**Product**
A remote-controlled ceiling badminton trainer. A shuttlecock hangs on a tether, and the player sets its height from the floor.

**Who needs it, and why**
- Children and adults who practise at home without a court or partner.
- Sold online under our brand, 60,000 kits a year. Buyers install it alone, and whatever jams, falls or arrives broken comes back.

**Playing**
- Height adjustable over at least 2.2 m, end to end within 30 s on fresh batteries. It stays where it is set.
- Lifts shuttlecocks up to 10 g.
- Takes a 50 m/s smash. Rated pull on the tether: 8 N in any direction. Rated load on the hanging unit: 20 N straight down.
- Holding a key down at either end of travel does no harm.
- Six shuttlecocks of familiar size: skirt 58 to 68 mm across, head 25 to 28 mm, 4.74 to 5.50 g.

**On the ceiling**
- Smooth indoor ceilings, no drilling. The unit comes off and goes back by hand.
- At most 95 mm wide, 95 mm high and 70 mm deep with its mount, without the tether.
- At most 150 g with batteries and one shuttlecock.
- Dusty rooms.

**Power and remote**
- 3 V from household batteries, about 1 W running. Batteries are changed without tools while the unit hangs.
- Remote at most 100 × 50 × 10 mm, working from 4 m.
- Any button cell comes out only with a tool or by two independent movements at once (UL 4200A).

**Delivery**
- Works after 1 m drops in its parcel.

**Maker**
A consumer-goods firm with moulding, toolmaking, presswork, machining, film converting, printing, electronics and final assembly, and the usual suppliers of castings, springs, wire goods, motors, batteries, fasteners and packaging.

# The design

**What a smash does to a ceiling**

A 5.5 g shuttlecock at 50 m/s carries 0.5 × 0.0055 × 50² = 6.9 J. If a plain line stops it within 0.1 m, the mean pull is 69 N, far above the 8 N rating. So the last part of the tether is a latex leader, 1.5 mm thick and 500 mm long. I expect it to stretch to 4.3 times its length and peak near 4 N, with air drag taking part of the energy. That is an estimate to be tested. The rest of the tether is 0.8 mm braided nylon, and the winch and mount are sized for 8 N.

**Holding a height without power**

The line winds to 26 mm diameter, so 8 N puts 8 × 13 = 104 mN m on the drum. An 80:1 spur train would pass 1.3 mN m of that back to the motor, which would then need a brake or a constant current. A single-start worm needs neither. With a lead of 1.57 mm on a 6 mm pitch diameter its lead angle is 4.8°, and it locks when friction exceeds about 0.08. A 5 mm worm would need 0.094, so I keep the 6 mm.

**The winch behind the cells**

Two AA cells give 3 V. Laid beside the drive, they make a block of about 88 × 60 mm, and a round case over its 107 mm diagonal breaks the 95 mm limit. I want a round case because it gives the line no corner to catch on. The cells therefore lie in front of the drive, on a deck 20.5 mm from the back. The case comes to 80 mm across and 42 mm deep. The motor's far corner lies 35.7 mm from the centre, inside a wall at about 38 mm, so the drive fills the circle.

**From motor to line**

An FA-130 motor turns the worm at 7,000 rpm. The worm drives a 20-tooth wheel of module 0.5, and a 12-tooth pinion drives the drum's 48 teeth. The drum turns at 88 rpm and moves line at about 105 mm/s at its mean diameter.

The second stage has module 0.75. At module 0.5 its centres would be 15 mm apart, and the 11 mm worm wheel would run into the drum's 26 mm winding. At 22.5 mm there is room for a wall between them.

The load is 10 g plus about 2 g of tackle, or 0.12 N, which needs 1.5 mN m at the drum. The motor gives 0.8 × 80 × 0.28 = 18 mN m running and 40 mN m stalled, so friction at the eyelet has ample reserve.

At the rated pull the drum's teeth carry 104 / 18 = 5.8 N and the worm's thrust is 5.2 N. With the line wound the normal way, its pull pushes the worm toward the free end of the motor shaft, and that round end bears on a braced rib. After an overrun the thrust reverses and falls on the motor itself. The gears run on two 2 mm steel pins trapped between shell and deck. Worm, drum, drum flange and eyelet are acetal, and the idler is PA6, so the meshing pairs differ.

**Slack line and the ends of travel**

A hit makes the line go slack. A ring wall stands 0.4 mm outside the drum's flange, half the line's thickness, so a loose turn can't slip between them.

At the top, a TPE bellows on the line meets the case round the eyelet, and the controller cuts the motor on its stall current. The bellows should keep the line under 5 N, while the motor can back out of 7 N; both figures are to be tested. At the bottom there is no stop. The line runs out and winds on the other way through an opening of about 97° in the ring wall, whose ends are round. Nothing should break, but the up and down keys then work in reverse until the line is run back.

**An undrilled ceiling**

Suction cups leak on paint, so the mount is a clear PC plate, 68 × 60 mm, on gel tape. 20 N over 40 cm² is 5 kPa. A forward pull of 8 N acts 82 mm below the ceiling and adds 654 / 40,800 = 0.016 MPa at the edge if the plate stays flat. At 0.8 mm thick it will bend, so peel needs testing.

Bonding the case straight to the plate would make it impossible to take down. Instead a clear block is welded to the plate, and the case slides into it from behind on a foot with two winged rails. Ears stop the foot at the front end of its way. Against a rearward pull a sprung detent would hold only 4 to 5 N of the rated 8 N and leave the rest to friction, so a spring finger on the block drops a tooth behind a rib on the foot. At 8 N the finger's bending lifts the tooth with about 1.5 × 8 × 1.3 / 19 = 0.8 N, but its face leans 10° and draws it down with 8 × tan 10° = 1.4 N. The finger's end stands out 9 mm behind the case. A fingertip halfway along that presses it up by about 1.4 of the 1.8 mm above it to free the 0.8 mm tooth, and the case slides off. At 8 N I expect up to 24 MPa in the ABS foot and 35 MPa in the PC block's lips, both to be tested.

**Changing cells overhead**

The cover hinges on the left on a 1.5 mm pin and latches on the right. A fingertip pressing with about 5 N frees the barb, and the cover swings 195° out of the way. Gussets on the deck stop the latch tongue at 7°. Side clips keep the cells from falling out, and ribs in the cover, 0.4 mm from the cells, back them up in a parcel drop. The contacts sit behind lips, so a reversed cell can't reach the plus contact. The deck's rim stands 1 mm past the seam as a dust lip.

**Boards and leads**

Infrared needs no pairing and suits one room, so I prefer it to radio. The receiver looks down through a window beside the eyelet. It works down to 2.0 V, which covers cells run down to 1.15 V each. The main board also carries a resettable fuse, the controller, the motor bridge and a slide switch. Cell leads end in a 2 mm pitch plug and motor leads in a 1.5 mm one, so they can't be swapped. No lead crosses the hinge or the drum.

**The remote and its coin cell**

Three keys, for up, down and stop, sit under one formed film. A CR2025 keeps the remote at 7.4 mm over the keys. Its tray comes out only while two arms are pinched and it is slid. The board is heat-staked over the cell, so there is no second way in.

**Shuttlecocks that take a tether**

Each has a moulded PA6 skirt, 65 mm across, and a 26 mm EVA foam head. A 5 × 10 mm steel pin in the head does two jobs: it brings the weight forward, and it anchors a loop of line that leaves through the nose. The leader hitches through that loop, so shuttlecocks are changed without tools.

**Making 60,000 a year**

This volume pays for injection moulds for the case, deck, gears, block, remote body and skirts. They ask for even walls, 1.6 mm in the case, and draft of 0.5° to 1.5°. The rear shell needs slides for its side holes, while the deck is a straight pull. Contacts are stamped from nickel-plated brass. Plates, pads and labels are die-cut, and the remote's face is thermoformed. Motor, cells, pins, screws, plugs, line and swivel are bought.

**Assembly and service**

Everything drops into the rear shell from the front: pins, eyelet, board, motor with worm, idler and wound drum. The leads are plugged in and the deck closes the drive with three screws. Cells, cover, hinge pin and label follow, then the mount, bead and swivel. For repair, the deck turns up on its looped leads.

**Check against the brief**

- Height range: met in line travel, 2.5 m. The nose never comes closer than about 0.63 m to the ceiling, so under a 2.4 m ceiling it hangs at 1.77 m at most. With 0.08 m of shuttlecock below the nose, 1.77 − 0.08 = 1.69 m of the 2.2 m can be used there. Whether that is enough is a question for the buyer, as a shorter leader would pull harder in a smash.
- Travel time: met, 2,500 / 105 = 24 s of the allowed 30 s on fresh cells.
- Staying at height: to be tested, with greased gears under repeated hits.
- 10 g payload: met, 1.5 of 18 mN m.
- 50 m/s smash, 8 N and 20 N: to be tested, above all the catch with 8 N rearward, as the unit may fall on the player if it lets go.
- Keys held at the ends: to be tested. That the keys work in reverse after an overrun stays open: the buyer must say whether this counts as harm. If it does, the winch needs a lower stop, which isn't in the model yet.
- Unit size: met, 85.3 × 84.3 × 60 mm over hinge, latch, eyelet and plate, within 95 × 95 × 70 mm.
- Mass: met by estimate, 132 of 150 g.
- No drilling: met in layout; hold on paint is to be tested, and so is opening the catch by hand.
- Power: met, 3 V × 0.3 A = 0.9 W running, for about 1 W asked.
- Cell change while hanging: no tools needed, but to be tested. Pressing cells in pushes the foot toward its way out of the block, so the other hand should steady the case. The catch takes this push too, so it belongs in the test.
- Remote size: met, 86 × 40 × 7.4 mm against 100 × 50 × 10 mm. The 4 m range is to be tested.
- Button cell: two movements at once; to be tested to UL 4200A.
- Shuttlecocks: six, diameters met, with the skirt at 65 mm (58 to 68) and the head at 26 mm (25 to 28). The estimated 5.4 g is close to the upper limit of 5.50 g and must be weighed. The mesh is coarser than a match skirt's, so that it fills reliably.
- Dust and parcel drops: to be tested.

design.py (build123d, millimetres) builds the pieces and their assembly, and ends with product, the parts list, where each made piece names the folder of its shop programs. Its other words: bodies: what moves as one, the first standing still; joins: how the copies of a body hold; joints: a tree, each at 0 in the pose drawn; after: joints that move first; holds_by: the pair that keeps a setting, or hand, or load; stops: copies that meet at the end of a range; couples: gears, screws, belts and cables; cables: drawn only; order: each copy with the way it comes from, and how far; show: about six seconds of the product at work; stands: false if it is held, hung or bolted down; mounted: what a wall, door or bench holds; slack: loose by nature, but captive; beside: lies by the product; in_place: wound, tied or threaded where it sits; limbs: a latch, tab or flap that bends as part of its piece; yearly: how many are made in a year; spec: the ratings, loads, sizes and flows of such a product; drives: what moves each axis; tools: tool points with their payload. Part 1 of 2:

FILE: design.py
"""Ceiling badminton trainer: a remote-controlled winch that sets the height of a tethered shuttlecock."""

from math import acos, cos, pi, radians, sin, sqrt, tan

from build123d import *


# The pieces of the case are drawn with X to the right, Y up and Z from the back face to the front.
draft, rib_draft, boss_draft = 1, 0.5, 0.7
lead_in = 0.3
running_play, slip_play, pin_fit, worm_fit = 0.2, 0.1, 0.015, 0.05  # on the diameter
snap_play = 0.25  # behind a barb
root_r = 0.4  # at the foot of ribs and bosses

# Case
case_r, case_depth, seam_z, wall = 40, 42, 23, 1.6
flat_y = 38.4
cover_draft, cover_edge_r, back_edge_r = 1.5, 7, 2.2
label_w, label_h, label_r, label_t = 51, 21.4, 4.2, 0.2
label_recess, label_gap = 0.3, 0.2

# Latch: the pad on the cover's tongue shows in the keeper's window, and 5 N on it free the barb
keeper_x, keeper_w, keeper_foot_w, keeper_l, keeper_slope = 41.6, 12, 16, 16, 3
bridge_l, latch_window_l = 7, 8
nub_x, nub_w, nub_l = 41, 8, 2.5
tongue_w, tongue_t, tongue_gap, tongue_lead, tongue_flex = 8.4, 1.1, 0.25, 1.5, 7
barb, press_pad_x, press_pad_l = 0.75, 41.05, 4.4
barb_z = seam_z - bridge_l - snap_play
crest_z = barb_z - press_pad_l
notch_w, notch_z = tongue_w + 0.7, seam_z - bridge_l - latch_window_l
tip_z = notch_z + 0.5
latch_stop_x, latch_stop_z, latch_stop_l, latch_stop_root_l = 37.55, 11, 2, 8

# Cover hinge
hinge_x, hinge_z, knuckle_r = -41.9, 19.5, 1.8
knuckle_w, lug_w, hinge_gap, lug_play = 10, 4.8, 0.2, 0.15
hinge_pin_d, hinge_pin_l = 1.5, 20  # ISO 8742: its grooved middle grips the knuckle, and its ends turn in the lugs
cover_open = 195

# Ceiling mount; the block is drawn with Z up from its underside, and the case slides into it from behind
plate_w, plate_l, plate_r, plate_t, adhesive_t = 68, 60, 9, 0.8, 0.3
block_w, block_l, block_h, block_r, block_wall, block_gap = 19, 30, 3.9, 1.5, 1.6, 0.4
mount_z = 19  # middle of block and plate, from the back face
foot_w, foot_l, foot_t, neck_w, channel_w = 15, 26, 1.6, 11, 6.6
foot_nose_side, catch_t, ear_t, land_w = 1, 1, 1.3, 18.4
foot_rib_pitch, foot_rib_t, foot_rib_h = 8.8, 1.3, 4.5
lip_t, foot_play, neck_play, mouth_lead, mouth_l = 1, 0.2, 0.3, 0.45, 2
finger_w, finger_h, finger_slit = 5, 1.2, 1
catch_rib_t, tooth_w, tooth_h, tooth_lean = 2, 2.4, 0.8, 10
block_y = flat_y + block_gap
foot_y, catch_y = block_y + lip_t, flat_y + 0.3
tail_z = mount_z - block_l / 2 - 0.1

# Gearing, 80:1
pressure_angle, backlash = 20, 0.12
worm_module, worm_pitch_d, worm_l, wheel_teeth = 0.5, 6, 7, 20
worm_from, mesh_at = 2, 6.5  # from the motor's can
gear_module, pinion_teeth, gear_teeth, gear_shift = 0.75, 12, 48, 0.3
worm_lead = pi * worm_module
drum_x, drum_y = -13, -10
idler_y = drum_y + gear_module * (pinion_teeth + gear_teeth) / 2
motor_y, motor_z = idler_y + (worm_module * wheel_teeth + worm_pitch_d) / 2, 9.7
wheel_z, pinion_z, hub_top_z, end_play = 7.6, 12.5, 17.1, 0.2
axle_d, axle_l, axle_z = 2, 18, wall  # ISO 2338, trapped between shell and deck
axles = [(drum_x, drum_y), (drum_x, idler_y)]

# Drum
core_d, core_wall, spool_w, spool_z = 20, 1.4, 8, 5.3
flange_d, flange_t, hub_d = 28, 1.4, 4.8
web_t, gear_w, gear_rim_r = 1.5, 3.5, 15.3
web_z = spool_z + spool_w
hook_x, hook_w, hook_t, hook_barb = 4.6, 3, 1.2, 0.6
gate_pad_y, gate_pad_d = 5, 1.6
line_d, line_travel, coil_d, line_out = 0.8, 2500, 26, 52
line_z = spool_z + spool_w / 2
guard_gap, guard_t, guard_start, guard_arc, guard_end_r = 0.4, 1.25, -12, 256, 0.9
eyelet_d, eyelet_bore, eyelet_l, eyelet_flange_d, eyelet_flange_t, eyelet_y = 4.5, 2, 2.6, 7.2, 1.2, -37.9
eyelet_hole_d = eyelet_d + 0.25
fork_w, fork_gap = 9, 5.2

# Tackle
# The stop bead is a soft bellows of 0.9 N/mm: running into it at full speed leaves under 5 N in the line, and the motor backs out of 7 N
bead_d, bead_waist_d, bead_wall, bead_floor, bead_bore, bead_folds, bead_pitch = 10, 7.4, 1, 1.6, 1.2, 4, 4
bead_l = bead_floor + bead_folds * bead_pitch
swivel_l, snap_l, snap_w, swivel_wire = 13, 12, 5, 0.7
leader_d, leader_l = 1.5, 500  # latex; a smash of 50 m/s stretches it to 4.3 times its length at 4 N, one of 70 m/s to 5.3 times at 6 N
line_pull = 8  # N, rated, in any direction

# FA-130 motor and its seat
can_d, can_flats, can_l = 20, 15, 25
nose_d, nose_l, tail_d, tail_l = 6, 1.6, 10, 2
shaft_d, shaft_l = 2, 9.5
tag_pitch, tag_rise, tag_l = 9, 5, 4
motor_x = drum_x + mesh_at  # front face of the can
seat_play, thrust_gap, rib_t, thrust_rib_w = 0.1, 0.1, 1.2, 5
saddle_xs = (motor_x + 6, motor_x + 19)
pad_l, pad_w, pad_r, pad_t, pad_seat = 18, 11, 1, 4, 0.6  # soft sponge, squeezed by a third

# Deck and cell bay
deck_z, deck_t, deck_gap, deck_rim_t, lip_h = 20.5, 1.5, 0.2, 1.2, 1
floor_z = deck_z + deck_t
screw_d, screw_l, screw_head_d, screw_head_h = 2, 6, 3.8, 1.66
pilot_d, screw_hole_d, boss_d = 1.6, 2.2, 4.6
post_r, post_angles, post_core_d, post_core_l = 34, (37, 143, 250), 2.4, 12.5
posts = [(post_r * cos(radians(a)), post_r * sin(radians(a))) for a in post_angles]
cell_d, cell_l, cell_pitch = 14.3, 50.3, 15.6  # IEC LR6 (AA)
cell_z = floor_z + 0.5 + cell_d / 2
cell_ys = (cell_pitch / 2, -cell_pitch / 2)
bay_l, bay_wall, bay_h, bay_gap, cradle_x = 57, 1.3, 12.5, 24, 15
clip_w, clip_barb, clip_z = 6, 1.4, cell_z + 3.2
divider_t, divider_h, keep_rib_t = 1.15, 10.5, 1.15
contact_t, contact_w, contact_h, contact_slot, contact_barb = 0.4, 11.6, 12.4, 0.8, 0.26
dimple_d, dimple_h = 2.2, 0.8
tab_w, tab_l, tab_hole_d, tab_splay = 2.6, 5.4, 1.1, 45
spring_d, spring_wire, spring_coils, spring_free_l = 4.8, 0.45, 5, 8.5
spring_l = bay_l - cell_l - 2 * contact_t - dimple_h

# Main board and what looks out of the case
board_z, board_t, board_r = 6.6, 1, 37.4
board_left, board_top = 7.5, 4
board_screws, board_rest = [(32, -1.5), (13, -22)], (10.5, -7)
switch_angle, switch_notch_w, switch_notch_h = -41.5, 7, 5.9
switch_r, switch_l, switch_w, switch_travel, knob_w, knob_l = 34.8, 8.6, 4.4, 2, 2, 3  # SK-12D07VG3
switch_pins, switch_lugs = (-2, 0, 2), (-4.1, 4.1)
switch_z = board_z - switch_w / 2
receiver_at, receiver_lens_h, window_d = (12, -32.5), 4.8, 6
motor_plug_at, battery_plug_at = (14, -1), (22, -16)
plug_pitch, socket_h, plug_h, lead_pitch = 2, 6, 7.5, 2.54  # JST PH for the cells
motor_plug_pitch, motor_socket_h, motor_plug_h = 1.5, 4.5, 5.6  # JST ZH, which the cells' plug can't enter
pin_hole_d, socket_hole_d, lug_hole_d, wire_d = 0.9, 0.75, 1.3, 0.9

# Remote; drawn with Y toward the LED and Z from the back to the keys
remote_w, remote_l, remote_t, remote_r = 40, 86, 7, 5.5
remote_wall, remote_floor, remote_rim = 2, 1, 1
key_d, key_h, key_pitch, key_top = 9.5, 0.4, 20, 12
key_ys = [remote_l / 2 - key_top - k * key_pitch for k in range(3)]
face_t = 0.254  # stock 10 mil film, the thinnest that is formed
spacer_t, key_switch_w, key_switch_h = 0.45, 5.2, 0.8
key_hole_d, key_hole_shift = 16, 1.2  # the film is free so far round each key, which then takes 3 N with its switch
key_holes = [(0, y - key_hole_shift) for y in key_ys]
remote_board_z = 5.3
face_z = remote_board_z + board_t + spacer_t
coin_d, coin_t, coin_y = 20, 2.5, -25  # IEC CR2025
tray_w, tray_h, tray_edge_h, tray_floor, tray_play, tray_end_y = 23.4, 3, 2.2, 1, 0.15, -13.7
tray_arm_t, tray_arm_l, tray_slit, tray_barb = 1.7, 11, 1.1, 0.65
nail_w, nail_y, nail_travel, nail_room = 8, -37.5, 2.5, 1.2
tray_z = remote_floor + 0.05
coin_z = tray_z + tray_floor
remote_rib_t, remote_rib_ys = 1.05, (key_ys[0] - 2, key_ys[1] - 2, key_ys[2] + 2)
stake_x, stake_d, stake_head_d, stake_top_d, stake_head_h, stake_room_d = 12.9, 1.6, 3, 2.2, 0.4, 3.6
stakes = [(side * stake_x, y) for side in (-1, 1) for y in (coin_y - 7, remote_rib_ys[2], remote_rib_ys[0])]
led_y, led_z, led_pins_y, led_window_d = 35.6, 3.05, 33.8, 3.4
# The cell bends each contact by its preload, so that it presses with 1 N or more even on the smallest cell; neither pushes the tray out
face_contact_at, face_contact_t, face_preload = (0, coin_y - 5), 0.2, 0.8
rim_contact_at, rim_contact_t, rim_preload = (9.8, coin_y + 12), 0.3, 1.2
contact_bite = 0.4  # the contacts are drawn bent, and only so far into the cell

# Shuttlecock; drawn with Z from the skirt's rim to the head
skirt_d, skirt_neck_d, skirt_l, collar_d = 65, 20, 55, 22.1
main_ribs, main_rib_w, main_rib_t = 16, 0.9, (0.7, 1.5)
fine_ribs, fine_rib_w, fine_rib_t = 2, 0.6, 0.65  # between two main ribs
mesh_pitch, mesh_rows, hem_h, hem_t, scallop = 4.5, 8, 3.4, 0.65, 2
rings = [(k * mesh_pitch, 0.6 if k % 4 else 0.7) for k in range(2, mesh_rows + 1)] + [(45.5, 1)]  # height, thickness
stem_d, stem_l, stem_wall, stem_hole_d = 14, 9, 0.9, 4.5
weight_d, weight_l, loop_hole_d, loop_l = 5, 10, 2, 5  # a steel pin balances the shuttlecock and anchors its loop
weight_z = stem_l + weight_d / 2
head_d, head_h, head_edge_r = 26, 23, 1.2
band_z, band_w, band_t = 2, 3.6, 0.15
shuttle_pitch, shuttle_places = 78, (0, -2, -1, 1, 2, 3)  # the first is on the line


def level(z):
    return Plane.XY.offset(z)


def slope(angle):
    return tan(radians(angle))


def feet(part, z):
    """The edges at which ribs and bosses stand on the largest face at that height."""
    floor = part.faces().filter_by(Plane.XY).filter_by_position(Axis.Z, z - 0.01, z + 0.01).sort_by(SortBy.AREA)[-1]
    return [edge for wire in floor.inner_wires() for edge in wire.edges()]


def case_outline(inset=0):
    """The round outline of the case, with its flat at the top."""
    with BuildSketch() as outline:
        Circle(case_r - inset)
        with Locations((0, flat_y - inset)):
            Rectangle(2 * case_r, case_r, align=(Align.CENTER, Align.MIN), mode=Mode.SUBTRACT)
    return outline.sketch


def case_half(depth, taper, edge_r, inset):
    """One half of the case as a solid, from the seam outward; with an inset, the room inside it."""
    high = depth - inset

    def section(start, reach):
        with BuildSketch() as sketch:
            Polygon((start, 0), (reach, 0), (reach - high * slope(taper), high), (start, high), align=None)
            fillet(sketch.vertices().group_by(Axis.Y)[-1].sort_by(Axis.X)[-1], edge_r - inset)
        return sketch.sketch

    with BuildPart() as half:
        revolve(Plane.XZ * section(0, case_r - inset), axis=Axis.Z)
        extrude(Plane.YZ * section(-2 * case_r, flat_y - inset), amount=2 * case_r, both=True, mode=Mode.INTERSECT)
    return half.part


def shell_body(inset=0):
    return case_half(seam_z, draft, back_edge_r, inset).moved(Pos(0, 0, seam_z) * Rot(0, 180, 0))


def cover_body(inset=0):
    return case_half(case_depth - seam_z, cover_draft, cover_edge_r, inset).moved(Pos(0, 0, seam_z))


def keeper_outline(depth):
    """The keeper's section that far behind the seam, flared into the rim."""
    lean = depth * slope(draft)
    with BuildSketch() as outline:
        side = [(case_r - 1.6 - lean, keeper_foot_w / 2 + 1 - lean), (case_r - 0.1 - 2 * lean, keeper_w / 2 + 0.7 - lean), (keeper_x - depth * slope(keeper_slope), keeper_w / 2 - 0.1 - lean)]
        Polygon(*[(x, -y) for x, y in side], *side[::-1], align=None)
        fillet(outline.vertices().group_by(Axis.X)[1], 3)
        fillet(outline.vertices().group_by(Axis.X)[-1], 0.6)
    return level(seam_z - depth) * outline.sketch


def latch_notch():
    """The gap in the rim, under the keeper, in which the tongue lies."""
    with BuildPart() as notch:
        with BuildSketch(level(seam_z)):
            with Locations((case_r + tongue_gap + 0.05, 0)):
                Rectangle(4, notch_w, align=(Align.MAX, Align.CENTER))
        extrude(amount=notch_z - seam_z, taper=rib_draft)
        # Lead-in for the tongue, which comes in on an arc and hangs a little low
        with BuildSketch(level(seam_z)):
            with Locations((case_r + tongue_gap + 0.4, 0)):
                Rectangle(4, notch_w + 0.7, align=(Align.MAX, Align.CENTER))
        extrude(amount=-1, taper=25)
    return notch.part


def latch_window(reach):
    """The keeper's window, in which a fingertip reaches the tongue's pad."""
    with BuildPart() as window:
        with BuildSketch(Plane.YZ.offset(case_r - 0.5)):
            with Locations((0, notch_z)):
                Rectangle(notch_w, latch_window_l, align=(Align.CENTER, Align.MIN))
        extrude(amount=reach)
    return window.part


def tongue_width():
    """The tongue's drafted sides, as a slab across the case."""
    with BuildPart() as slab:
        with BuildSketch(level(seam_z + 5)):
            Rectangle(3 * case_r, tongue_w + 0.1)
        extrude(amount=-case_depth / 2, taper=rib_draft)
    return slab.part


def switch_notch():
    """The opening in the back edge, in which a fingernail gets at either side of the power slider."""
    with BuildPart() as notch:
        with BuildSketch():
            with PolarLocations(switch_r + switch_w / 2 + 0.1, 1, switch_angle):
                Rectangle(5, switch_notch_w, align=(Align.MIN, Align.CENTER))
        extrude(amount=switch_notch_h, taper=draft)
    return notch.part


def foot_section(along, side=0, thin=0):
    """The T of the mounting foot that far in front of its tail; side and thin narrow it to a lead-in."""
    lean = along * slope(rib_draft)
    neck, wing, low, high = neck_w / 2 - lean - side, foot_w / 2 - lean - side, foot_y + lean + thin, foot_y + foot_t - lean - thin
    with BuildSketch() as section:
        half = [(neck, flat_y - 1), (neck, low), (wing, low), (wing, high)]
        Polygon(*half, *[(-x, y) for x, y in half[::-1]], align=None)
        fillet(section.vertices().group_by(Axis.Y)[1].sort_by(Axis.X)[1:3], root_r)
    return level(tail_z + along) * section.sketch


def foot_land(above=0):
    """The land under the foot's wings, on which the case props itself against the block."""
    lean = (seam_z - tail_z) * slope(rib_draft)
    with BuildPart() as land:
        for z, width, high in ((tail_z, land_w, 1.05 + lean), (seam_z, land_w + 2 * lean, 1.05)):
            with BuildSketch(level(z)):
                with Locations((0, flat_y - 1)):
                    Rectangle(width, high + above, align=(Align.CENTER, Align.MIN))
        loft(ruled=True)
    return land.part


def foot_channel():
    """The way between the foot's two rails, from the back face to the seam."""
    with BuildPart() as channel:
        with BuildSketch():
            with Locations((0, flat_y - 2)):
                Rectangle(channel_w + 2 * seam_z * slope(rib_draft), 2 * block_h, align=(Align.CENTER, Align.MIN))
        extrude(amount=seam_z, taper=rib_draft)
    return channel.part


def mount_foot():
    """Two rails with a wing each. In front of the seam they taper clear of the block and a floor ties them; the block's catch drops in behind a low rib between them."""
    shoulder = seam_z - tail_z
    with BuildPart() as foot:
        loft([foot_section(0), foot_section(shoulder), foot_section(foot_l, foot_nose_side, lead_in)], ruled=True)
        add(foot_land())
        # Ears: the end stop, which also keeps the case from going on backward
        with BuildSketch(level(tail_z)):
            with Locations((0, flat_y - 1)):
                Rectangle(land_w, block_y + block_h - flat_y + 0.5, align=(Align.CENTER, Align.MIN))
        extrude(amount=-ear_t, taper=draft)
        add(foot_channel(), mode=Mode.SUBTRACT)
        # Rib for the catch; its end leans, so that a pull draws the tooth down
        rib_h = catch_y + catch_t - flat_y + 1
        with BuildSketch(level(seam_z)):
            with Locations((0, flat_y - 1)):
                Rectangle(catch_rib_t, rib_h, align=(Align.CENTER, Align.MIN))
        extrude(amount=tail_z - seam_z, taper=rib_draft)
        with BuildSketch(Plane.YZ):
            Polygon((flat_y - 1, tail_z - 0.1), (catch_y + catch_t, tail_z - 0.1), (catch_y + catch_t, tail_z), (flat_y - 1, tail_z + rib_h * slope(tooth_lean)), align=None)
        extrude(amount=catch_rib_t, both=True, mode=Mode.SUBTRACT)
        # Room for the cover under the floor, and for the finger above it
        with BuildSketch(level(seam_z)):
            with Locations((0, catch_y)):
                Rectangle(block_w, 2, align=(Align.CENTER, Align.MAX))
            with Locations((0, catch_y + catch_t)):
                Rectangle(channel_w, block_h, align=(Align.CENTER, Align.MIN))
        extrude(amount=foot_l, taper=-rib_draft, mode=Mode.SUBTRACT)
    return foot.part


def gear_outline(module, teeth, shift=0):
    """Involute teeth; the first points along X."""
    pitch_r = module * teeth / 2
    base_r = pitch_r * cos(radians(pressure_angle))
    tip_r, foot_r = pitch_r + module * (1 + shift), pitch_r - module * (1.25 - shift)
    thickness = module * (pi / 2 + 2 * shift * slope(pressure_angle)) - backlash / 2
    involute = lambda r: tan(acos(min(1, base_r / r))) - acos(min(1, base_r / r))
    half = lambda r: thickness / (2 * pitch_r) + involute(pitch_r) - involute(r)
    start_r = max(foot_r, base_r)
    radii = [start_r + (tip_r - start_r) * k / 4 for k in range(5)]
    with BuildSketch() as outline:
        with BuildLine():
            for tooth in range(teeth):
                at = lambda r, side, on=0: (r * cos(a := 2 * pi * (tooth + on) / teeth + side * half(r)), r * sin(a))
                for side in (-1, 1):
                    Spline([at(r, side) for r in radii])
                    if start_r > foot_r:
                        Line(at(foot_r, side), at(start_r, side))
                RadiusArc(at(tip_r, -1), at(tip_r, 1), -tip_r)
                RadiusArc(at(foot_r, 1), at(foot_r, -1, on=1), -foot_r)
        make_face()
    return outline.sketch


def can_outline(play=0):
    with BuildSketch() as outline:
        Circle(can_d / 2 + play)
        Rectangle(2 * can_d, can_flats, mode=Mode.INTERSECT)
    return outline.sketch


UP = (Align.CENTER, Align.CENTER, Align.MIN)
DOWN = (Align.CENTER, Align.CENTER, Align.MAX)
eyelet_plane = Plane((0, -case_r + 3, line_z), z_dir=(0, -1, 0))
window_plane = Plane((receiver_at[0], -case_r + 6, board_z + board_t + receiver_lens_h), z_dir=(0, -1, 0))
switch_way = Vector(cos(radians(switch_angle)), sin(radians(switch_angle)), 0)
switch_along = Vector(0, 0, 1).cross(switch_way)
hinge_plane = Plane((hinge_x, 0, hinge_z), z_dir=(0, 1, 0))


# ---------------------------------------------------------------- case


def make_rear_shell():
    with BuildPart() as shell:
        add(shell_body())

        # Keeper of the latch, and the nub behind its window
        loft([keeper_outline(0), keeper_outline(keeper_l)], ruled=True)
        with BuildSketch(level(notch_z)):
            with Locations((nub_x, 0)):
                RectangleRounded(3, nub_w, 0.9, align=(Align.MAX, Align.CENTER))
        extrude(amount=-nub_l, taper=draft)

        # Hinge lugs
        with BuildSketch(level(seam_z)):
            with Locations((hinge_x - knuckle_r, 0)), GridLocations(0, knuckle_w + 2 * hinge_gap + lug_w, 1, 2):
                Rectangle(6, lug_w, align=(Align.MIN, Align.CENTER))
        lugs = extrude(amount=hinge_z - knuckle_r - 0.4 - seam_z, taper=rib_draft, mode=Mode.PRIVATE)
        add(lugs.fillet(knuckle_r, lugs.edges().group_by(Axis.Z)[0].group_by(Axis.X)[0]))

        add(mount_foot())
        add(shell_body(wall), mode=Mode.SUBTRACT)
        add(latch_notch(), mode=Mode.SUBTRACT)
        add(latch_window(3), mode=Mode.SUBTRACT)

        # Posts for deck and board, and bosses for the axles
        tops = [(p, deck_z) for p in posts] + [(p, board_z) for p in board_screws]
        tops += [(axles[0], spool_z - end_play), (axles[1], wheel_z - end_play)]
        for (x, y), top in tops:
            with Locations((x, y, wall)):
                Cone(boss_d / 2 + (top - wall) * slope(boss_draft), boss_d / 2, top - wall, align=UP)
        with Locations((*board_rest, wall)):
            Cone(1.1, 1, board_z - wall, align=UP)
        with BuildSketch(level(wall - 0.3)):
            for angle in post_angles:
                with PolarLocations(post_r + boss_d / 2 - 0.5, 1, angle):
                    Rectangle(case_r - wall - post_r - 1.2, rib_t + 0.1, align=(Align.MIN, Align.CENTER))
        extrude(amount=deck_z - 3, taper=rib_draft)

        # A rib under each rail of the foot, which ties the top wall to the back
        with BuildSketch(level(wall - 0.3)):
            with Locations((0, flat_y - wall - foot_rib_h)), GridLocations(foot_rib_pitch, 0, 2, 1):
                Rectangle(foot_rib_t, foot_rib_h + 0.5, align=(Align.CENTER, Align.MIN))
        extrude(amount=deck_z - wall, taper=rib_draft)

        # Ring wall that keeps slack line on the drum; the line runs clear of its round ends, whichever way it is wound
        guard_r, guard_top = flange_d / 2 + guard_gap, web_z - guard_gap
        lean = (guard_top - wall) * slope(boss_draft)
        with BuildSketch(Plane(Pos(drum_x, drum_y) * Rot(0, 0, guard_start) * Plane.XZ.location)):
            Polygon((guard_r, wall), (guard_r + guard_t, wall), (guard_r + guard_t - lean, guard_top), (guard_r + lean, guard_top), align=None)
        revolve(axis=Axis((drum_x, drum_y, 0), (0, 0, 1)), revolution_arc=guard_arc)

        # Motor seat: two saddles, a fork at each end, and a braced rib on which the shaft's round end takes the worm's thrust
        with BuildSketch(level(wall)):
            with Locations([(x, motor_y) for x in saddle_xs]):
                Rectangle(rib_t, can_d + 3)
        extrude(amount=motor_z - 1.5 - wall, taper=rib_draft)
        thrust_x = motor_x - shaft_l - thrust_gap - rib_t / 2
        with BuildSketch(level(wall)):
            for x, width in ((motor_x - end_play - rib_t / 2, nose_d + 3.6), (motor_x + can_l + end_play + rib_t / 2, tail_d + 4), (thrust_x, thrust_rib_w)):
                with Locations((x, motor_y)):
                    Rectangle(rib_t, width)
        extrude(amount=motor_z + 2.6 - wall, taper=rib_draft)
        fillet(feet(shell, wall), root_r)
        with BuildSketch(level(wall)):
            with Locations((thrust_x, motor_y)):
                Rectangle(thrust_rib_w, rib_t, align=(Align.MAX, Align.CENTER))
        extrude(amount=motor_z + 1 - wall, taper=rib_draft)
        # Round ends of the ring wall
        with Locations((drum_x, drum_y, wall)), PolarLocations(guard_r + guard_end_r - 0.15, 2, guard_start, guard_arc, endpoint=True):
            Cone(guard_end_r, guard_end_r - lean, guard_top - wall, align=UP)
        motor_plane = Plane((motor_x, motor_y, motor_z), x_dir=(0, 1, 0), z_dir=(1, 0, 0))
        with BuildSketch(motor_plane):
            add(can_outline(seat_play))
        extrude(amount=can_l, mode=Mode.SUBTRACT)
        for start, d in ((-nose_l, nose_d), (can_l, tail_d)):
            with BuildSketch(motor_plane.offset(start)):
                Circle(d / 2 + seat_play / 2)
                Polygon((-d / 2 - seat_play / 2, 0), (d / 2 + seat_play / 2, 0), (d / 2 + lead_in, 3), (-d / 2 - lead_in, 3), align=None)
            extrude(amount=nose_l, mode=Mode.SUBTRACT)

        # Pilots, axle seats and the coring of the tall posts
        for (x, y), top in tops:
            d, bottom = (axle_d + slip_play, axle_z) if (x, y) in axles else (pilot_d, max(top - screw_l, 1))
            with Locations((x, y, top)):
                Cylinder(d / 2, top - bottom, align=DOWN, mode=Mode.SUBTRACT)
                Cone(d / 2, d / 2 + lead_in, lead_in, align=DOWN, mode=Mode.SUBTRACT)
        with Locations(posts):
            Cone(post_core_d / 2, post_core_d / 2 - post_core_l * slope(boss_draft), post_core_l, align=UP, mode=Mode.SUBTRACT)

        add(switch_notch(), mode=Mode.SUBTRACT)
        # Eyelet hole and infrared window
        with BuildSketch(eyelet_plane):
            Circle(eyelet_hole_d / 2)
        with BuildSketch(window_plane):
            Circle(window_d / 2)
        extrude(amount=6, mode=Mode.SUBTRACT)
        with Locations(hinge_plane):
            Cylinder((hinge_pin_d + lug_play) / 2, hinge_pin_l + 1, mode=Mode.SUBTRACT)
    return shell.part


def make_front_cover():
    with BuildPart() as cover:
        # Hinge knuckle
        with BuildSketch(Plane.XZ):
            with Locations((hinge_x, hinge_z)):
                Circle(knuckle_r)
                rise = seam_z - hinge_z
                Polygon((knuckle_r, 0), (knuckle_r + 0.05, rise), (3, rise), (3, rise + 6.5), (2.6, rise + 6.5), (0.15 - knuckle_r, 0.7), align=None)
        extrude(amount=knuckle_w, both=True)
        with BuildSketch(level(hinge_z - knuckle_r - 1)):
            Rectangle(3 * case_r, knuckle_w)
        extrude(amount=case_depth / 2, taper=rib_draft, mode=Mode.INTERSECT)
        with Locations(hinge_plane):
            Cylinder((hinge_pin_d - pin_fit) / 2, knuckle_w, mode=Mode.SUBTRACT)

        add(cover_body())
        add(cover_body(wall), mode=Mode.SUBTRACT)

        # Tongue of the latch, with its barb and press pad; its tip is chamfered to find the notch
        with BuildSketch(Plane.XZ):
            Polygon((case_r - tongue_t, seam_z + 4), (case_r - tongue_t, seam_z), (case_r - tongue_t + 0.14, tip_z), (case_r - 0.3, tip_z), (press_pad_x, crest_z),
                    (case_r + barb, barb_z), (case_r + 0.09, barb_z), (case_r + 0.02, seam_z), (case_r - 0.5, seam_z + 4), align=None)
        tongue = extrude(amount=tongue_w, both=True, mode=Mode.PRIVATE)
        with BuildSketch(Plane.YZ):
            point = tongue_w / 2 - tongue_lead
            Polygon((-point, tip_z), (point, tip_z), (point + case_depth / 2, tip_z + 3 * case_depth / 4), (-point - case_depth / 2, tip_z + 3 * case_depth / 4), align=None)
        add(tongue & extrude(amount=2 * case_r, mode=Mode.PRIVATE) & tongue_width())

        with BuildSketch(level(case_depth)):
            RectangleRounded(label_w + 2 * label_gap, label_h + 2 * label_gap, label_r + label_gap)
        extrude(amount=-label_recess, mode=Mode.SUBTRACT)

        # Ribs that keep the cells in their bay
        with BuildSketch(level(case_depth - wall)):
            with GridLocations(2 * cradle_x, 0, 2, 1):
                Rectangle(keep_rib_t, 2 * cell_pitch - 6)
        extrude(amount=cell_z + cell_d / 2 + 0.4 - case_depth + wall, taper=rib_draft)
        fillet(feet(cover, case_depth - wall), root_r)
    return cover.part


def make_label():
    with BuildPart() as label:
        with BuildSketch():
            RectangleRounded(label_w, label_h, label_r)
        extrude(amount=label_t)
    return label.part


def clip_windows():
    """The openings in the deck under the cell clips, which run up to their barbs."""
    with BuildPart() as windows:
        with BuildSketch(level(deck_z)):
            with GridLocations(0, 2 * cell_pitch - clip_barb, 1, 2):
                Rectangle(clip_w + 0.6, clip_barb + 0.4)
        extrude(amount=clip_z - deck_z, taper=rib_draft)
    return windows.part


def make_deck():
    with BuildPart() as deck:
        with BuildSketch(level(deck_z)):
            add(case_outline(wall + deck_gap))
        extrude(amount=seam_z + lip_h - deck_z, taper=draft)
        chamfer(deck.faces().sort_by(Axis.Z)[-1].edges(), lip_h / 2)
        with BuildSketch(level(seam_z + lip_h)):
            add(case_outline(wall + deck_gap + deck_rim_t))
        extrude(amount=floor_z - seam_z - lip_h, mode=Mode.SUBTRACT)
        # Room for the latch's tongue, which bends inward as it passes
        with BuildSketch(level(seam_z + lip_h)):
            with Locations((case_r, 0)):
                Rectangle(7.4, notch_w)
        extrude(amount=deck_z - seam_z - lip_h, taper=draft, mode=Mode.SUBTRACT)

        # Two gussets behind the tongue, so that a hard press can't overbend it
        for side in (-1, 1):
            for z, length in ((latch_stop_z, latch_stop_l), (deck_z, latch_stop_root_l)):
                lean = (z - latch_stop_z) * slope(boss_draft)
                with BuildSketch(level(z)):
                    with Locations((latch_stop_x + lean, side * tongue_w / 4)):
                        Rectangle(length, rib_t + 2 * lean, align=(Align.MAX, Align.CENTER))
            loft(ruled=True)

        # Cell bay, with its sides open for the fingers; its end walls keep a reversed cell off the plus contact
        slot_x = bay_l / 2 - contact_slot
        with BuildSketch(level(floor_z)):
            RectangleRounded(bay_l + 2 * bay_wall, 2 * (cell_pitch + bay_wall), 1.5)
        extrude(amount=bay_h, taper=rib_draft)
        fillet(feet(deck, floor_z), root_r)
        with BuildSketch(level(floor_z + bay_h)):
            Rectangle(2 * (slot_x - 1.1), 2 * cell_pitch + 0.2)
            with Locations([(0, y) for y in cell_ys]):
                Rectangle(2 * slot_x + 0.2, contact_w - 2)
            with GridLocations(bay_l - contact_slot + 0.2, cell_pitch, 2, 2):
                Rectangle(contact_slot, contact_w + 0.6)
            with Locations((-bay_l / 2 + contact_slot / 2 - 0.1, 0)):
                Rectangle(contact_slot, cell_pitch)
            with Locations((-slot_x - 0.1, 0)):
                Rectangle(3, cell_pitch, align=(Align.MIN, Align.CENTER))
        extrude(amount=-bay_h, taper=rib_draft, mode=Mode.SUBTRACT)
        with BuildSketch(Plane.XZ):
            with Locations((0, floor_z)):
                Trapezoid(bay_gap + bay_h, bay_h, 116, align=(Align.CENTER, Align.MIN))
        extrude(amount=cell_pitch + 2 * bay_wall, both=True, mode=Mode.SUBTRACT)

        # A clip beside each cell
        with BuildSketch(Plane.YZ):
            Polygon((cell_pitch - clip_barb, floor_z), (cell_pitch + bay_wall + 0.2, floor_z), (cell_pitch + bay_wall, clip_z + 2.4), (cell_pitch + 0.3, clip_z + 2.4), (cell_pitch - clip_barb + 0.1, clip_z + 0.5), align=None)
            mirror(about=Plane.YZ)
        clips = extrude(amount=clip_w, both=True, mode=Mode.PRIVATE)
        with BuildSketch(level(floor_z)):
            Rectangle(clip_w, 3 * cell_pitch)
        add(clips & extrude(amount=2 * bay_h, taper=rib_draft, mode=Mode.PRIVATE))
        add(clip_windows(), mode=Mode.SUBTRACT)

        # Seat of the motor pad
        with BuildSketch(level(deck_z)):
            with Locations((motor_x + can_l / 2, motor_y)):
                RectangleRounded(pad_l, pad_w, pad_r)
        extrude(amount=-pad_seat)

        # Cradles under the cells
        with BuildSketch(level(floor_z)):
            with GridLocations(2 * cradle_x, 0, 2, 1):
                Rectangle(1.1, 2 * cell_pitch + 1)
        extrude(amount=4, taper=draft)
        with Locations([(0, y, cell_z + 0.15) for y in cell_ys]):
            Cylinder(cell_d / 2 + 0.15, 2 * cradle_x + 3, rotation=(0, 90, 0), mode=Mode.SUBTRACT)

        # Divider, which backs each cell against its clip
        with BuildSketch(level(floor_z)):
            Rectangle(2 * cradle_x + 4, divider_t)
        extrude(amount=divider_h, taper=rib_draft)

        # Upper bearings of the axles
        hub_z = hub_top_z + end_play
        with Locations([(x, y, hub_z) for x, y in axles]):
            Cone(boss_d / 2, boss_d / 2 + 0.1, deck_z - hub_z, align=UP)
            Cylinder((axle_d + slip_play) / 2, axle_z + axle_l + 2 * end_play - hub_z, align=UP, mode=Mode.SUBTRACT)
            Cone(axle_d / 2 + 0.5, (axle_d + slip_play) / 2, 0.45, align=UP, mode=Mode.SUBTRACT)

        # Fork that traps the eyelet
        with BuildSketch(level(deck_z)):
            with Locations((0, eyelet_y + eyelet_flange_t + seat_play)):
                Rectangle(fork_w, 1.4, align=(Align.CENTER, Align.MIN))
        extrude(amount=line_z - eyelet_flange_d / 2 - deck_z, taper=rib_draft)
        chamfer(deck.faces().sort_by(Axis.Z)[0].edges().sort_by(Axis.Y)[0], 0.5)
        with BuildSketch(Plane.XZ.offset(-eyelet_y)):
            with Locations((0, line_z)):
                Circle(fork_gap / 2)
                Polygon((-fork_gap / 2, 0), (-fork_gap / 2 - lead_in, -eyelet_flange_d), (fork_gap / 2 + lead_in, -eyelet_flange_d), (fork_gap / 2, 0), align=None)
        extrude(amount=-4, mode=Mode.SUBTRACT)

        # Screw holes, and slots for the contacts' tabs
        with BuildSketch(level(deck_z)):
            with Locations(posts):
                Circle(screw_hole_d / 2)
            with Locations([(bay_l / 2 - 0.5, y) for y in cell_ys] + [(0.5 - bay_l / 2, 0)]):
                Rectangle(1, tab_w + 0.6)
        extrude(amount=deck_t, mode=Mode.SUBTRACT)
    return deck.part


# ---------------------------------------------------------------- ceiling mount


slot_end, finger_root, catch_at = block_wall - block_l / 2, mount_z - seam_z, mount_z - tail_z + snap_play  # along the block
finger_z = catch_y + catch_t + foot_play - block_y
finger_tip = plate_l / 2 - 2


def foot_slot():
    """The room for the foot's wings in the mount block, drafted as the foot is, with a flared mouth."""
    with BuildPart() as slot:
        for flare, depth, taper in ((0, block_l - block_wall, rib_draft), (mouth_lead, 1, 25)):
            with BuildSketch(Plane.XZ.offset(-block_l / 2)):
                with Locations((0, lip_t - flare)):
                    Rectangle(foot_w + 2 * (foot_play + flare), foot_t + foot_play + flare, align=(Align.CENTER, Align.MIN))
            extrude(amount=depth, taper=taper)
    return slot.part


def neck_slot():
    """The way for the foot's rails through the block's underside."""
    edge = neck_w / 2 + neck_play
    side = [(edge - 0.2, slot_end), (edge, block_l / 2 - mouth_l), (edge + 2 * mouth_lead, block_l / 2 + 1)]
    with BuildSketch() as slot:
        Polygon(*side, *[(-x, y) for x, y in side[::-1]], align=None)
    return slot.sketch


def finger_window():
    """The opening in the block's roof, into which the finger rises; it runs out at the back."""
    with BuildPart() as window:
        with Locations((0, finger_root, finger_z)):
            Box(finger_w + 2 * finger_slit, block_l, block_h, align=(Align.CENTER, Align.MIN, Align.MIN))
    return window.part


def make_mount_block():
    with BuildPart() as block:
        with BuildSketch():
            RectangleRounded(block_w, block_l, block_r)
        extrude(amount=block_h, taper=draft)
        add(foot_slot(), mode=Mode.SUBTRACT)
        extrude(neck_slot(), amount=lip_t + 0.5, mode=Mode.SUBTRACT)
        add(finger_window(), mode=Mode.SUBTRACT)
        # Spring finger of the catch, which hangs from the roof; its end reaches out behind the case and is pressed up to let go
        low, top, root_top = finger_z - foot_play - tooth_h, finger_z + finger_h, block_h - 0.8
        with BuildSketch(Plane.YZ):
            Polygon((finger_root - 3, finger_z), (finger_tip, finger_z), (finger_tip, top - 0.3), (catch_at + 3, top), (finger_root, top), (finger_root, root_top), (finger_root - 3, root_top), align=None)
        extrude(amount=finger_w / 2, both=True)
        # Its tooth, with a leaning face that the mould forms through a hole in the finger
        face_at = lambda z: catch_at + (z - finger_z + foot_play) * slope(tooth_lean)
        with BuildSketch(Plane.YZ):
            Polygon((catch_at - 1.8, finger_z - 0.1), (face_at(finger_z - 0.1), finger_z - 0.1), (face_at(top + 0.1), top + 0.1), (catch_at - 1.8, top + 0.1), align=None)
        extrude(amount=tooth_w / 2, both=True, mode=Mode.SUBTRACT)
        with BuildSketch(Plane.YZ):
            Polygon((face_at(low), low), (face_at(low) + 0.6, low), (catch_at + 2.8, finger_z + 0.1), (face_at(finger_z + 0.1), finger_z + 0.1), align=None)
        extrude(amount=tooth_w / 2, both=True)
    return block.part


def make_ceiling_plate():
    with BuildPart() as plate:
        with BuildSketch():
            RectangleRounded(plate_w, plate_l, plate_r)
        extrude(amount=plate_t)
    return plate.part


def make_adhesive_pad():
    with BuildPart() as pad:
        with BuildSketch():
            RectangleRounded(plate_w, plate_l, plate_r)
        extrude(amount=adhesive_t)
    return pad.part


# ---------------------------------------------------------------- winch


def make_worm():
    tip_r, foot_r = worm_pitch_d / 2 + worm_module, worm_pitch_d / 2 - 1.25 * worm_module
    half_gap = lambda r: worm_lead / 4 + backlash / 4 + (r - worm_pitch_d / 2) * slope(pressure_angle)
    with BuildPart() as turn:
        with BuildLine() as path:
            Helix(worm_lead, worm_lead, worm_pitch_d / 2)
        with BuildSketch(Plane.XZ):
            out = tip_r + 0.2
            Polygon((foot_r, -half_gap(foot_r)), (out, -half_gap(out)), (out, half_gap(out)), (foot_r, half_gap(foot_r)), align=None)
        sweep(path=path.line, is_frenet=True)
    with BuildPart() as worm:
        with Locations((0, 0, worm_from)):
            Cylinder(tip_r, worm_l, rotation=(0, 0, 90), align=UP)
        chamfer(worm.edges().filter_by(GeomType.CIRCLE), 0.6)
        for k in range(-4, 3):
            add(turn.part.moved(Pos(0, 0, mesh_at + k * worm_lead)), mode=Mode.SUBTRACT)
        with Locations((0, 0, worm_from)):
            Cylinder((shaft_d - worm_fit) / 2, worm_l, align=UP, mode=Mode.SUBTRACT)
            Cone(shaft_d / 2 + lead_in, (shaft_d - worm_fit) / 2, lead_in, align=UP, mode=Mode.SUBTRACT)
    return worm.part


def make_idler_gear():
    with BuildPart() as idler:
        with BuildSketch(level(wheel_z)):
            add(gear_outline(worm_module, wheel_teeth))
        extrude(amount=pinion_z - wheel_z)
        with BuildSketch(level(pinion_z)):
            add(gear_outline(gear_module, pinion_teeth, gear_shift))
        extrude(amount=hub_top_z - pinion_z)
        with Locations((0, 0, wheel_z)):
            Cylinder((axle_d + running_play) / 2, hub_top_z - wheel_z, align=UP, mode=Mode.SUBTRACT)
            Cone(axle_d / 2 + 0.4, (axle_d + running_play) / 2, lead_in, align=UP, mode=Mode.SUBTRACT)
    return idler.part


def make_drum():
    lean = spool_w * slope(rib_draft)
    with BuildPart() as drum:
        with BuildSketch(level(web_z)):
            add(gear_outline(gear_module, gear_teeth, -gear_shift), rotation=180 / gear_teeth)
        extrude(amount=gear_w)
        with Locations((0, 0, web_z + web_t)):
            Cone(gear_rim_r - 0.1, gear_rim_r, gear_w - web_t, align=UP, mode=Mode.SUBTRACT)
        # Hub and core
        with BuildSketch(Plane.XZ):
            bore_r, core_r = (axle_d + running_play) / 2, core_d / 2
            Polygon((0, spool_z), (hub_d / 2, spool_z), (hub_d / 2 + lean, web_z), (hub_d / 2, hub_top_z), (0, hub_top_z), align=None)
            Polygon((core_r - core_wall + lean, spool_z), (core_r - lean, spool_z), (core_r, web_z), (core_r - core_wall, web_z), align=None)
        revolve(axis=Axis.Z)
        # Pad that takes the gate, so that the hub's thrust face stays smooth
        with Locations((0, gate_pad_y, web_z + web_t)):
            Cone(gate_pad_d / 2 + lean, gate_pad_d / 2, hub_top_z - web_z - web_t, align=UP)
        fillet(feet(drum, web_z + web_t), root_r)
        with Locations((0, 0, spool_z)):
            Cylinder(bore_r, hub_top_z - spool_z, align=UP, mode=Mode.SUBTRACT)
            Cone(bore_r + lead_in, bore_r, lead_in, align=UP, mode=Mode.SUBTRACT)
        # Windows for the flange's hooks
        with BuildSketch(level(web_z)):
            with PolarLocations(hook_x - 0.2, 2):
                Rectangle(hook_t + hook_barb + 0.6, hook_w + 0.2, align=(Align.MIN, Align.CENTER))
        extrude(amount=web_t, mode=Mode.SUBTRACT)
        # Slit behind which the line is knotted
        with BuildSketch(level(spool_z)):
            with Locations((0, core_r)):
                Rectangle(1.2, 2 * core_wall + 1)
        extrude(amount=spool_w / 2, taper=draft, mode=Mode.SUBTRACT)
    return drum.part


def flange_opening():
    """The opening of the drum flange, which runs up to the barbs of its hooks."""
    with BuildPart() as opening:
        with BuildSketch(level(spool_z - flange_t)):
            RectangleRounded(2 * hook_x + 0.1, 2 * hook_x, 2)
        extrude(amount=flange_t + spool_w + web_t + snap_play, taper=rib_draft)
    return opening.part


def make_drum_flange():
    catch_z = web_z + web_t + snap_play
    with BuildPart() as flange:
        # Two hooks that snap through the drum's web
        with BuildSketch(Plane.XZ):
            Polygon((hook_x - hook_barb, spool_z), (hook_x + hook_t, spool_z), (hook_x + hook_t - 0.2, catch_z + 1.9), (hook_x + 0.1, catch_z + 1.9),
                    (hook_x - hook_barb - 0.1, catch_z + 0.4), (hook_x - hook_barb - 0.1, catch_z - 1), align=None)
        extrude(amount=hook_w, both=True)
        with BuildSketch(level(spool_z)):
            Rectangle(core_d, hook_w)
        extrude(amount=2 * spool_w, taper=rib_draft, mode=Mode.INTERSECT)
        mirror(about=Plane.YZ)
        # Disc, and the spigot that centres it in the core
        with BuildSketch(Plane.XZ):
            spigot_r = core_d / 2 - core_wall
            Polygon((0, spool_z - flange_t), (flange_d / 2, spool_z - flange_t), (flange_d / 2, spool_z - lead_in), (flange_d / 2 - 1, spool_z), (spigot_r, spool_z), (spigot_r - 0.05, spool_z + 1.2),
                    (spigot_r - lead_in, spool_z + 1.5), (spigot_r - 1.1, spool_z + 1.5), (spigot_r - 1.2, spool_z), (0, spool_z), align=None)
        revolve(axis=Axis.Z)
        add(flange_opening(), mode=Mode.SUBTRACT)
    return flange.part


def make_line_coil():  # the wound line is one ring
    with BuildPart() as coil:
        with BuildSketch(level(spool_z + 0.05)):
            Circle(coil_d / 2)
            Circle(core_d / 2, mode=Mode.SUBTRACT)
        extrude(amount=spool_w - 0.1)
    return coil.part


def make_eyelet():
    with BuildPart() as eyelet:
        with BuildSketch(Plane.XZ) as section:
            Polygon((eyelet_bore / 2, -eyelet_flange_t), (eyelet_flange_d / 2, -eyelet_flange_t), (eyelet_flange_d / 2, 0), (eyelet_d / 2, 0),
                    (eyelet_d / 2 - 0.03, eyelet_l), (eyelet_bore / 2, eyelet_l), align=None)
            fillet(section.vertices().group_by(Axis.X)[0], 1)
        revolve(axis=Axis.Z)
    return eyelet.part


def bead_folds_at(inset):
    """The corners of the bellows' wall, from its floor to its rim."""
    return [((bead_d if k % 2 else bead_waist_d) / 2 - inset, bead_floor + k * bead_pitch / 2) for k in range(2 * bead_folds + 1)]


def make_stop_bead():
    """Its floor lies on the swivel, and its open end meets the case round the eyelet."""
    with BuildPart() as bead:
        with BuildSketch(Plane.XZ):
            Polygon((bead_bore / 2, 0), (bead_waist_d / 2, 0), *bead_folds_at(0), *bead_folds_at(bead_wall)[::-1], (bead_bore / 2, bead_floor), align=None)
        revolve(axis=Axis.Z)
    return bead.part


def make_motor_pad():
    with BuildPart() as pad:
        with BuildSketch():
            RectangleRounded(pad_l, pad_w, pad_r)
        extrude(amount=pad_t)
    return pad.part


# ---------------------------------------------------------------- cell contacts and main board


def contact_outline(width):
    """Corners of a contact plate that stands on y = 0, with a barb on each edge and a tab that passes through the deck."""
    side = [(tab_w / 2, -tab_l), (tab_w / 2, 0)]
    side += [(width / 2 - 0.5, 0), (width / 2, 0.5), (width / 2, 1.5), (width / 2 + contact_barb, 3), (width / 2 + contact_barb, 3.6), (width / 2, 3.9), (width / 2, contact_h - 0.8), (width / 2 - 0.8, contact_h)]
    return side + [(-x, y) for x, y in side[::-1]]


dimple_y, tab_hole_y, tab_bend_y = cell_z - floor_z, 1.4 - tab_l, -deck_t - 0.1
tab_bend = Axis((0, tab_bend_y, -contact_t), (1, 0, 0))
tab_allowance = radians(tab_splay) * 1.5 * contact_t
bridge_w = contact_w + cell_pitch


def contact_blank(width, dimple_xs, wired):
    with BuildPart() as plate:
        with BuildSketch():
            Polygon(*contact_outline(width), align=None)
            if wired:
                with Locations((0, tab_hole_y)):
                    Circle(tab_hole_d / 2, mode=Mode.SUBTRACT)
        extrude(amount=contact_t)
        for z, mode in ((contact_t, Mode.ADD), (0, Mode.SUBTRACT)):
            with Locations([(x, dimple_y, z) for x in dimple_xs]):
                Cone(dimple_d / 2 + dimple_h, dimple_d / 2, dimple_h, align=UP, mode=mode)
    return plate.part


def splayed(shape):
    """Where a part of the tab's end lies once the tab is bent."""
    return shape.moved(Pos(0, tab_allowance)).rotate(tab_bend, tab_splay)


def contact_plate(blank):
    """The plate as fitted: its tab is bent outward under the deck, which locks it in."""
    with BuildPart() as plate:
        add(blank)
        split(bisect_by=Plane.XZ.offset(-tab_bend_y), keep=Keep.BOTTOM)
        revolve(plate.faces().sort_by(Axis.Y)[0], axis=tab_bend, revolution_arc=tab_splay)
        add(splayed(blank.split(Plane.XZ.offset(tab_allowance - tab_bend_y))))
    return plate.part


def make_terminal_plate():
    return contact_plate(contact_blank(contact_w, [0], wired=True))


def make_bridge_plate():
    return contact_plate(contact_blank(bridge_w, cell_ys, wired=False))


def make_cell_spring():
    with BuildPart() as spring:
        with BuildSketch():
            Circle(spring_d / 2)
            Circle(spring_d / 2 - spring_wire, mode=Mode.SUBTRACT)
        extrude(amount=spring_l)
    return spring.part


def board_corners():
    """Where the main board's two straight edges meet each other and its arc."""
    return (board_left, -sqrt(board_r**2 - board_left**2)), (board_left, board_top), (sqrt(board_r**2 - board_top**2), board_top)


def make_main_board():
    with BuildPart() as board:
        with BuildSketch():
            Circle(board_r)
            with Locations((board_left, board_top)):
                Rectangle(2 * board_r, 2 * board_r, align=(Align.MIN, Align.MAX), mode=Mode.INTERSECT)
            with Locations(board_screws):
                Circle(screw_hole_d / 2, mode=Mode.SUBTRACT)
            for place, pitch in ((motor_plug_at, motor_plug_pitch), (battery_plug_at, plug_pitch)):
                with Locations(place), GridLocations(pitch, 0, 2, 1):
                    Circle(socket_hole_d / 2, mode=Mode.SUBTRACT)
            with Locations(receiver_at), GridLocations(lead_pitch, 0, 3, 1):
                Circle(pin_hole_d / 2, mode=Mode.SUBTRACT)
            for places, d in ((switch_pins, pin_hole_d), (switch_lugs, lug_hole_d)):
                with Locations([switch_way * switch_r + switch_along * s for s in places]):
                    Circle(d / 2, mode=Mode.SUBTRACT)
        extrude(amount=board_t)
    return board.part


# ---------------------------------------------------------------- remote


def remote_outline(inset=0):
    with BuildSketch() as outline:
        RectangleRounded(remote_w - 2 * inset, remote_l - 2 * inset, remote_r - inset)
    return outline.sketch


coin_top = coin_z + coin_t
tray_way_w = tray_w + 2 * tray_play
led_plane = Plane((0, remote_l / 2 - remote_wall - 0.5, led_z), z_dir=(0, 1, 0))


def tray_window(reach):
    """The way for the tray through the end wall, with room for a fingernail beside each arm. Its low sides stop a tray that is upside down."""
    edge_h = tray_z + tray_edge_h + tray_play - remote_floor
    ways = [(remote_wall + 0.5, coin_d + 0.5, coin_top + tray_play - remote_floor), (remote_wall + 0.5, tray_way_w, edge_h), (remote_wall / 2, tray_way_w + 2 * nail_room, edge_h)]
    with BuildPart() as window:
        for depth, width, high in ways:
            with BuildSketch(Plane.XZ.offset(remote_l / 2 - depth)):
                with Locations((0, remote_floor)):
                    Rectangle(width, high, align=(Align.CENTER, Align.MIN))
            extrude(amount=depth + reach)
    return window.part

def remote_shell(stud_top):
    """The body as it is moulded, with the board's six studs up to that height."""
    with BuildPart() as body:
        with BuildSketch(level(remote_t)):
            add(remote_outline())
        extrude(amount=-remote_t, taper=draft)
        fillet(body.faces().sort_by(Axis.Z)[0].edges(), 1.2)
        with BuildSketch(level(remote_t)):
            add(remote_outline(remote_rim))
        extrude(amount=face_z - remote_t, mode=Mode.SUBTRACT)
        with BuildSketch(level(face_z)):
            add(remote_outline(remote_wall))
        extrude(amount=remote_floor - face_z, taper=rib_draft, mode=Mode.SUBTRACT)
        # Ribs under the board, guides and a stop for the tray, and the studs
        with BuildSketch(level(remote_floor)):
            with Locations([(0, y) for y in remote_rib_ys]), GridLocations(remote_w / 2 + 4, 0, 2, 1):
                Rectangle(remote_w / 2 - 6, remote_rib_t)
            with Locations((0, coin_y - 1)), GridLocations(tray_way_w + remote_rib_t, 0, 2, 1):
                Rectangle(remote_rib_t, coin_d)
            with Locations((0, tray_end_y + tray_play)):
                Rectangle(coin_d / 2, remote_rib_t, align=(Align.CENTER, Align.MIN))
        extrude(amount=remote_board_z - remote_floor, taper=rib_draft)
        with Locations([(x, y, remote_floor) for x, y in stakes]):
            Cone(stake_d / 2 + (stud_top - remote_floor) * slope(rib_draft), stake_d / 2, stud_top - remote_floor, align=UP)
        # Windows for the tray and the LED
        add(tray_window(remote_wall), mode=Mode.SUBTRACT)
        with BuildSketch(led_plane):
            Circle(led_window_d / 2)
        extrude(amount=2 * remote_wall, mode=Mode.SUBTRACT)
        # Slot in the back, through which a fingernail slides the tray out
        with BuildSketch():
            with Locations((0, nail_y - nail_travel / 2)):
                RectangleRounded(nail_w + 1, nail_travel + 1.5, 0.7)
        extrude(amount=remote_floor, mode=Mode.SUBTRACT)
    return body.part


def make_remote_body():
    with BuildPart() as body:
        add(remote_shell(remote_board_z + board_t))
        # The studs are heat-staked over the board, which shuts the coin cell in
        with Locations([(x, y, remote_board_z + board_t) for x, y in stakes]):
            Cone(stake_head_d / 2, stake_top_d / 2, stake_head_h, align=UP)
    return body.part


def make_coin_tray():
    """It comes out only while both arms are pinched and it is slid at the same time."""
    end_y, barb_y = -remote_l / 2 + 0.1, -remote_l / 2 + remote_wall + 0.15
    edge, arm_x = tray_w / 2, tray_w / 2 - tray_arm_t
    with BuildPart() as tray:
        with BuildSketch(level(tray_z)):
            side = [(edge, end_y), (edge, barb_y), (edge + tray_barb, barb_y), (edge + tray_barb, barb_y + 0.6), (edge, barb_y + 2.6), (edge, tray_end_y - 0.8), (edge - 0.8, tray_end_y)]
            Polygon(*side, *[(-x, y) for x, y in side[::-1]], align=None)
            with Locations((0, end_y)), GridLocations(2 * arm_x - tray_slit, 0, 2, 1):
                Rectangle(tray_slit, tray_arm_l, align=(Align.CENTER, Align.MIN), mode=Mode.SUBTRACT)
        extrude(amount=tray_h)
        # Low edges that key it to the window, and a notch that passes the face contact
        with BuildSketch(level(tray_z + tray_edge_h)):
            with Locations((0, coin_y)), GridLocations(2 * arm_x + 3, 0, 2, 1):
                Rectangle(3, 2 * coin_d)
            with Locations((0, coin_y)):
                Rectangle(tray_w, coin_d / 2)
            with Locations((0, tray_end_y)):
                Rectangle(5, 5)
        extrude(amount=tray_h, mode=Mode.SUBTRACT)
        # Pocket for the cell, open on the side of the rim contact
        with BuildSketch(level(coin_z)):
            with Locations((0, coin_y)):
                Circle(coin_d / 2 + 0.1)
            with Locations((coin_d / 4, coin_y - 3)):
                Rectangle(coin_d, coin_d, align=Align.MIN)
        extrude(amount=coin_t, mode=Mode.SUBTRACT)
        with Locations((0, end_y + 3.9, coin_z + 0.2)):
            Box(2 * (arm_x - tray_slit - 1.2), 5, coin_t, align=UP, mode=Mode.SUBTRACT)
        with Locations((0, nail_y, tray_z)):
            Box(nail_w, 1.5, coin_t, align=UP, mode=Mode.SUBTRACT)
    return tray.part


remote_board_inset = remote_wall + 0.2


def make_remote_board():
    with BuildPart() as board:
        with BuildSketch():
            add(remote_outline(remote_board_inset))
            with Locations(stakes):
                Circle((stake_d + running_play) / 2, mode=Mode.SUBTRACT)
        extrude(amount=board_t)
    return board.part


def make_key_spacer():
    with BuildPart() as spacer:
        with BuildSketch():
            add(remote_outline(remote_board_inset))
            with Locations(key_holes):
                Circle(key_hole_d / 2, mode=Mode.SUBTRACT)
            with Locations(stakes):
                Circle(stake_room_d / 2, mode=Mode.SUBTRACT)
        extrude(amount=spacer_t)
    return spacer.part


face_inset = remote_rim + 0.15


def make_remote_face():
    with BuildPart() as face:
        extrude(remote_outline(face_inset), amount=face_t)
        for z, mode in ((face_t, Mode.ADD), (0, Mode.SUBTRACT)):
            with Locations([(0, y, z) for y in key_ys]):
                Cone(key_d / 2, key_d / 2 - key_h, key_h, align=UP, mode=mode)
    return face.part


# ---------------------------------------------------------------- shuttlecock


def skirt_r(z):
    """Radius of the middle of the skirt's wall."""
    return (skirt_d - main_rib_t[0]) / 2 - (skirt_d - main_rib_t[0] - skirt_neck_d) / 2 * z / skirt_l


def skirt_strip(z0, z1, t0, t1):
    return (skirt_r(z0) - t0 / 2, z0), (skirt_r(z0) + t0 / 2, z0), (skirt_r(z1) + t1 / 2, z1), (skirt_r(z1) - t1 / 2, z1)


def scallops():
    """The arches that are cut out of the hem between the main ribs."""
    half = skirt_r(0) * sin(pi / main_ribs) - main_rib_w
    radius = (half**2 + scallop**2) / (2 * scallop)
    with BuildPart() as arches:
        with Locations((0, 0, scallop - radius)), PolarLocations(skirt_r(0) - 0.5, main_ribs, 180 / main_ribs):
            Cylinder(radius, 4, rotation=(0, 90, 0))
        split(bisect_by=level(-0.1))
    return arches.part


def make_skirt():
    with BuildPart() as main_rib:
        with BuildSketch(Plane.XZ):
            Polygon(*skirt_strip(0, skirt_l - 0.5, *main_rib_t), align=None)
        extrude(amount=main_rib_w / 2, both=True)
    with BuildPart() as fine_rib:
        with BuildSketch(Plane.XZ):
            Polygon(*skirt_strip(hem_h - 0.5, mesh_rows * mesh_pitch, fine_rib_t, fine_rib_t), align=None)
        extrude(amount=fine_rib_w / 2, both=True)
    with BuildPart() as skirt:
        with BuildSketch(Plane.XZ):
            Polygon(*skirt_strip(0, hem_h, hem_t, hem_t), align=None)
        revolve(axis=Axis.Z)
        add(scallops(), mode=Mode.SUBTRACT)
        # Rings, and the collar with the stem that plugs into the head
        with BuildSketch(Plane.XZ):
            for z, t in rings:
                with Locations((skirt_r(z), z)):
                    Rectangle(t, t + 0.1)
            stem_r, lean, top = stem_d / 2, stem_l * slope(draft), skirt_l + stem_l
            Polygon((stem_r - stem_wall, skirt_l - 1), (collar_d / 2, skirt_l - 1), (collar_d / 2, skirt_l), (stem_r, skirt_l), (stem_r - lean, top - 0.5), (stem_r - lean - 0.5, top),
                    (stem_hole_d / 2, top), (stem_hole_d / 2, top - 1.1), (stem_r - stem_wall - lean, top - 1.1), align=None)
        revolve(axis=Axis.Z)
        with PolarLocations(0, main_ribs):
            add(main_rib.part)
        step = 360 / main_ribs / (fine_ribs + 1)
        with PolarLocations(0, main_ribs), Locations([Rot(0, 0, step * (k + 1)) for k in range(fine_ribs)]):
            add(fine_rib.part)
    return skirt.part


def head_r(z):
    return head_d / 2 - z * slope(draft)


def make_head():
    dome_r = head_r(head_h - head_d / 2)
    dome_z = head_h - dome_r
    with BuildPart() as head:
        with BuildSketch(Plane.XZ) as section:
            with BuildLine():
                Polyline((0, head_h), (0, 0), (head_r(0), 0), (dome_r, dome_z))
                CenterArc((0, dome_z), dome_r, 0, 90)
            make_face()
            fillet(section.vertices().sort_by(Axis.X)[-1], head_edge_r)
        revolve(axis=Axis.Z)
        # Socket for the skirt's stem, pocket for the weight, and the way for the loop round it and out of the nose
        Cone(stem_d / 2 + 0.03, stem_d / 2 + 0.03 - stem_l * slope(draft), stem_l + 0.1, align=UP, mode=Mode.SUBTRACT)
        for radius, length in ((weight_d / 2 + 0.05, weight_l + 0.2), (weight_d / 2 + line_d + 0.2, loop_hole_d + 0.4)):
            with BuildSketch(Plane.YZ):
                with Locations((0, weight_z)):
                    Circle(radius)
                    Rectangle(2 * radius, weight_d, align=(Align.CENTER, Align.MAX))
            extrude(amount=length / 2, both=True, mode=Mode.SUBTRACT)
        Cylinder(loop_hole_d / 2, head_h, align=UP, mode=Mode.SUBTRACT)
    return head.part


# ---------------------------------------------------------------- bought parts


def make_band():
    with BuildPart() as band:
        with BuildSketch(Plane.XZ):
            low, high = band_z, band_z + band_w
            Polygon((head_r(low), low), (head_r(low) + band_t, low), (head_r(high) + band_t, high), (head_r(high), high), align=None)
        revolve(axis=Axis.Z)
    return band.part


def make_motor():
    with BuildPart() as motor:
        extrude(can_outline(), amount=-can_l)
        Cylinder(nose_d / 2, nose_l, align=UP)
        with Locations((0, 0, -can_l)):
            Cylinder(tail_d / 2, tail_l, align=DOWN)
            with Locations((0, tag_rise)), GridLocations(tag_pitch, 0, 2, 1):
                Box(1.6, 0.3, tag_l, align=DOWN)
        with Locations((0, 0, nose_l)):
            Cylinder(shaft_d / 2 + 0.03, can_l + nose_l + 1, align=DOWN, mode=Mode.SUBTRACT)
    return motor.part
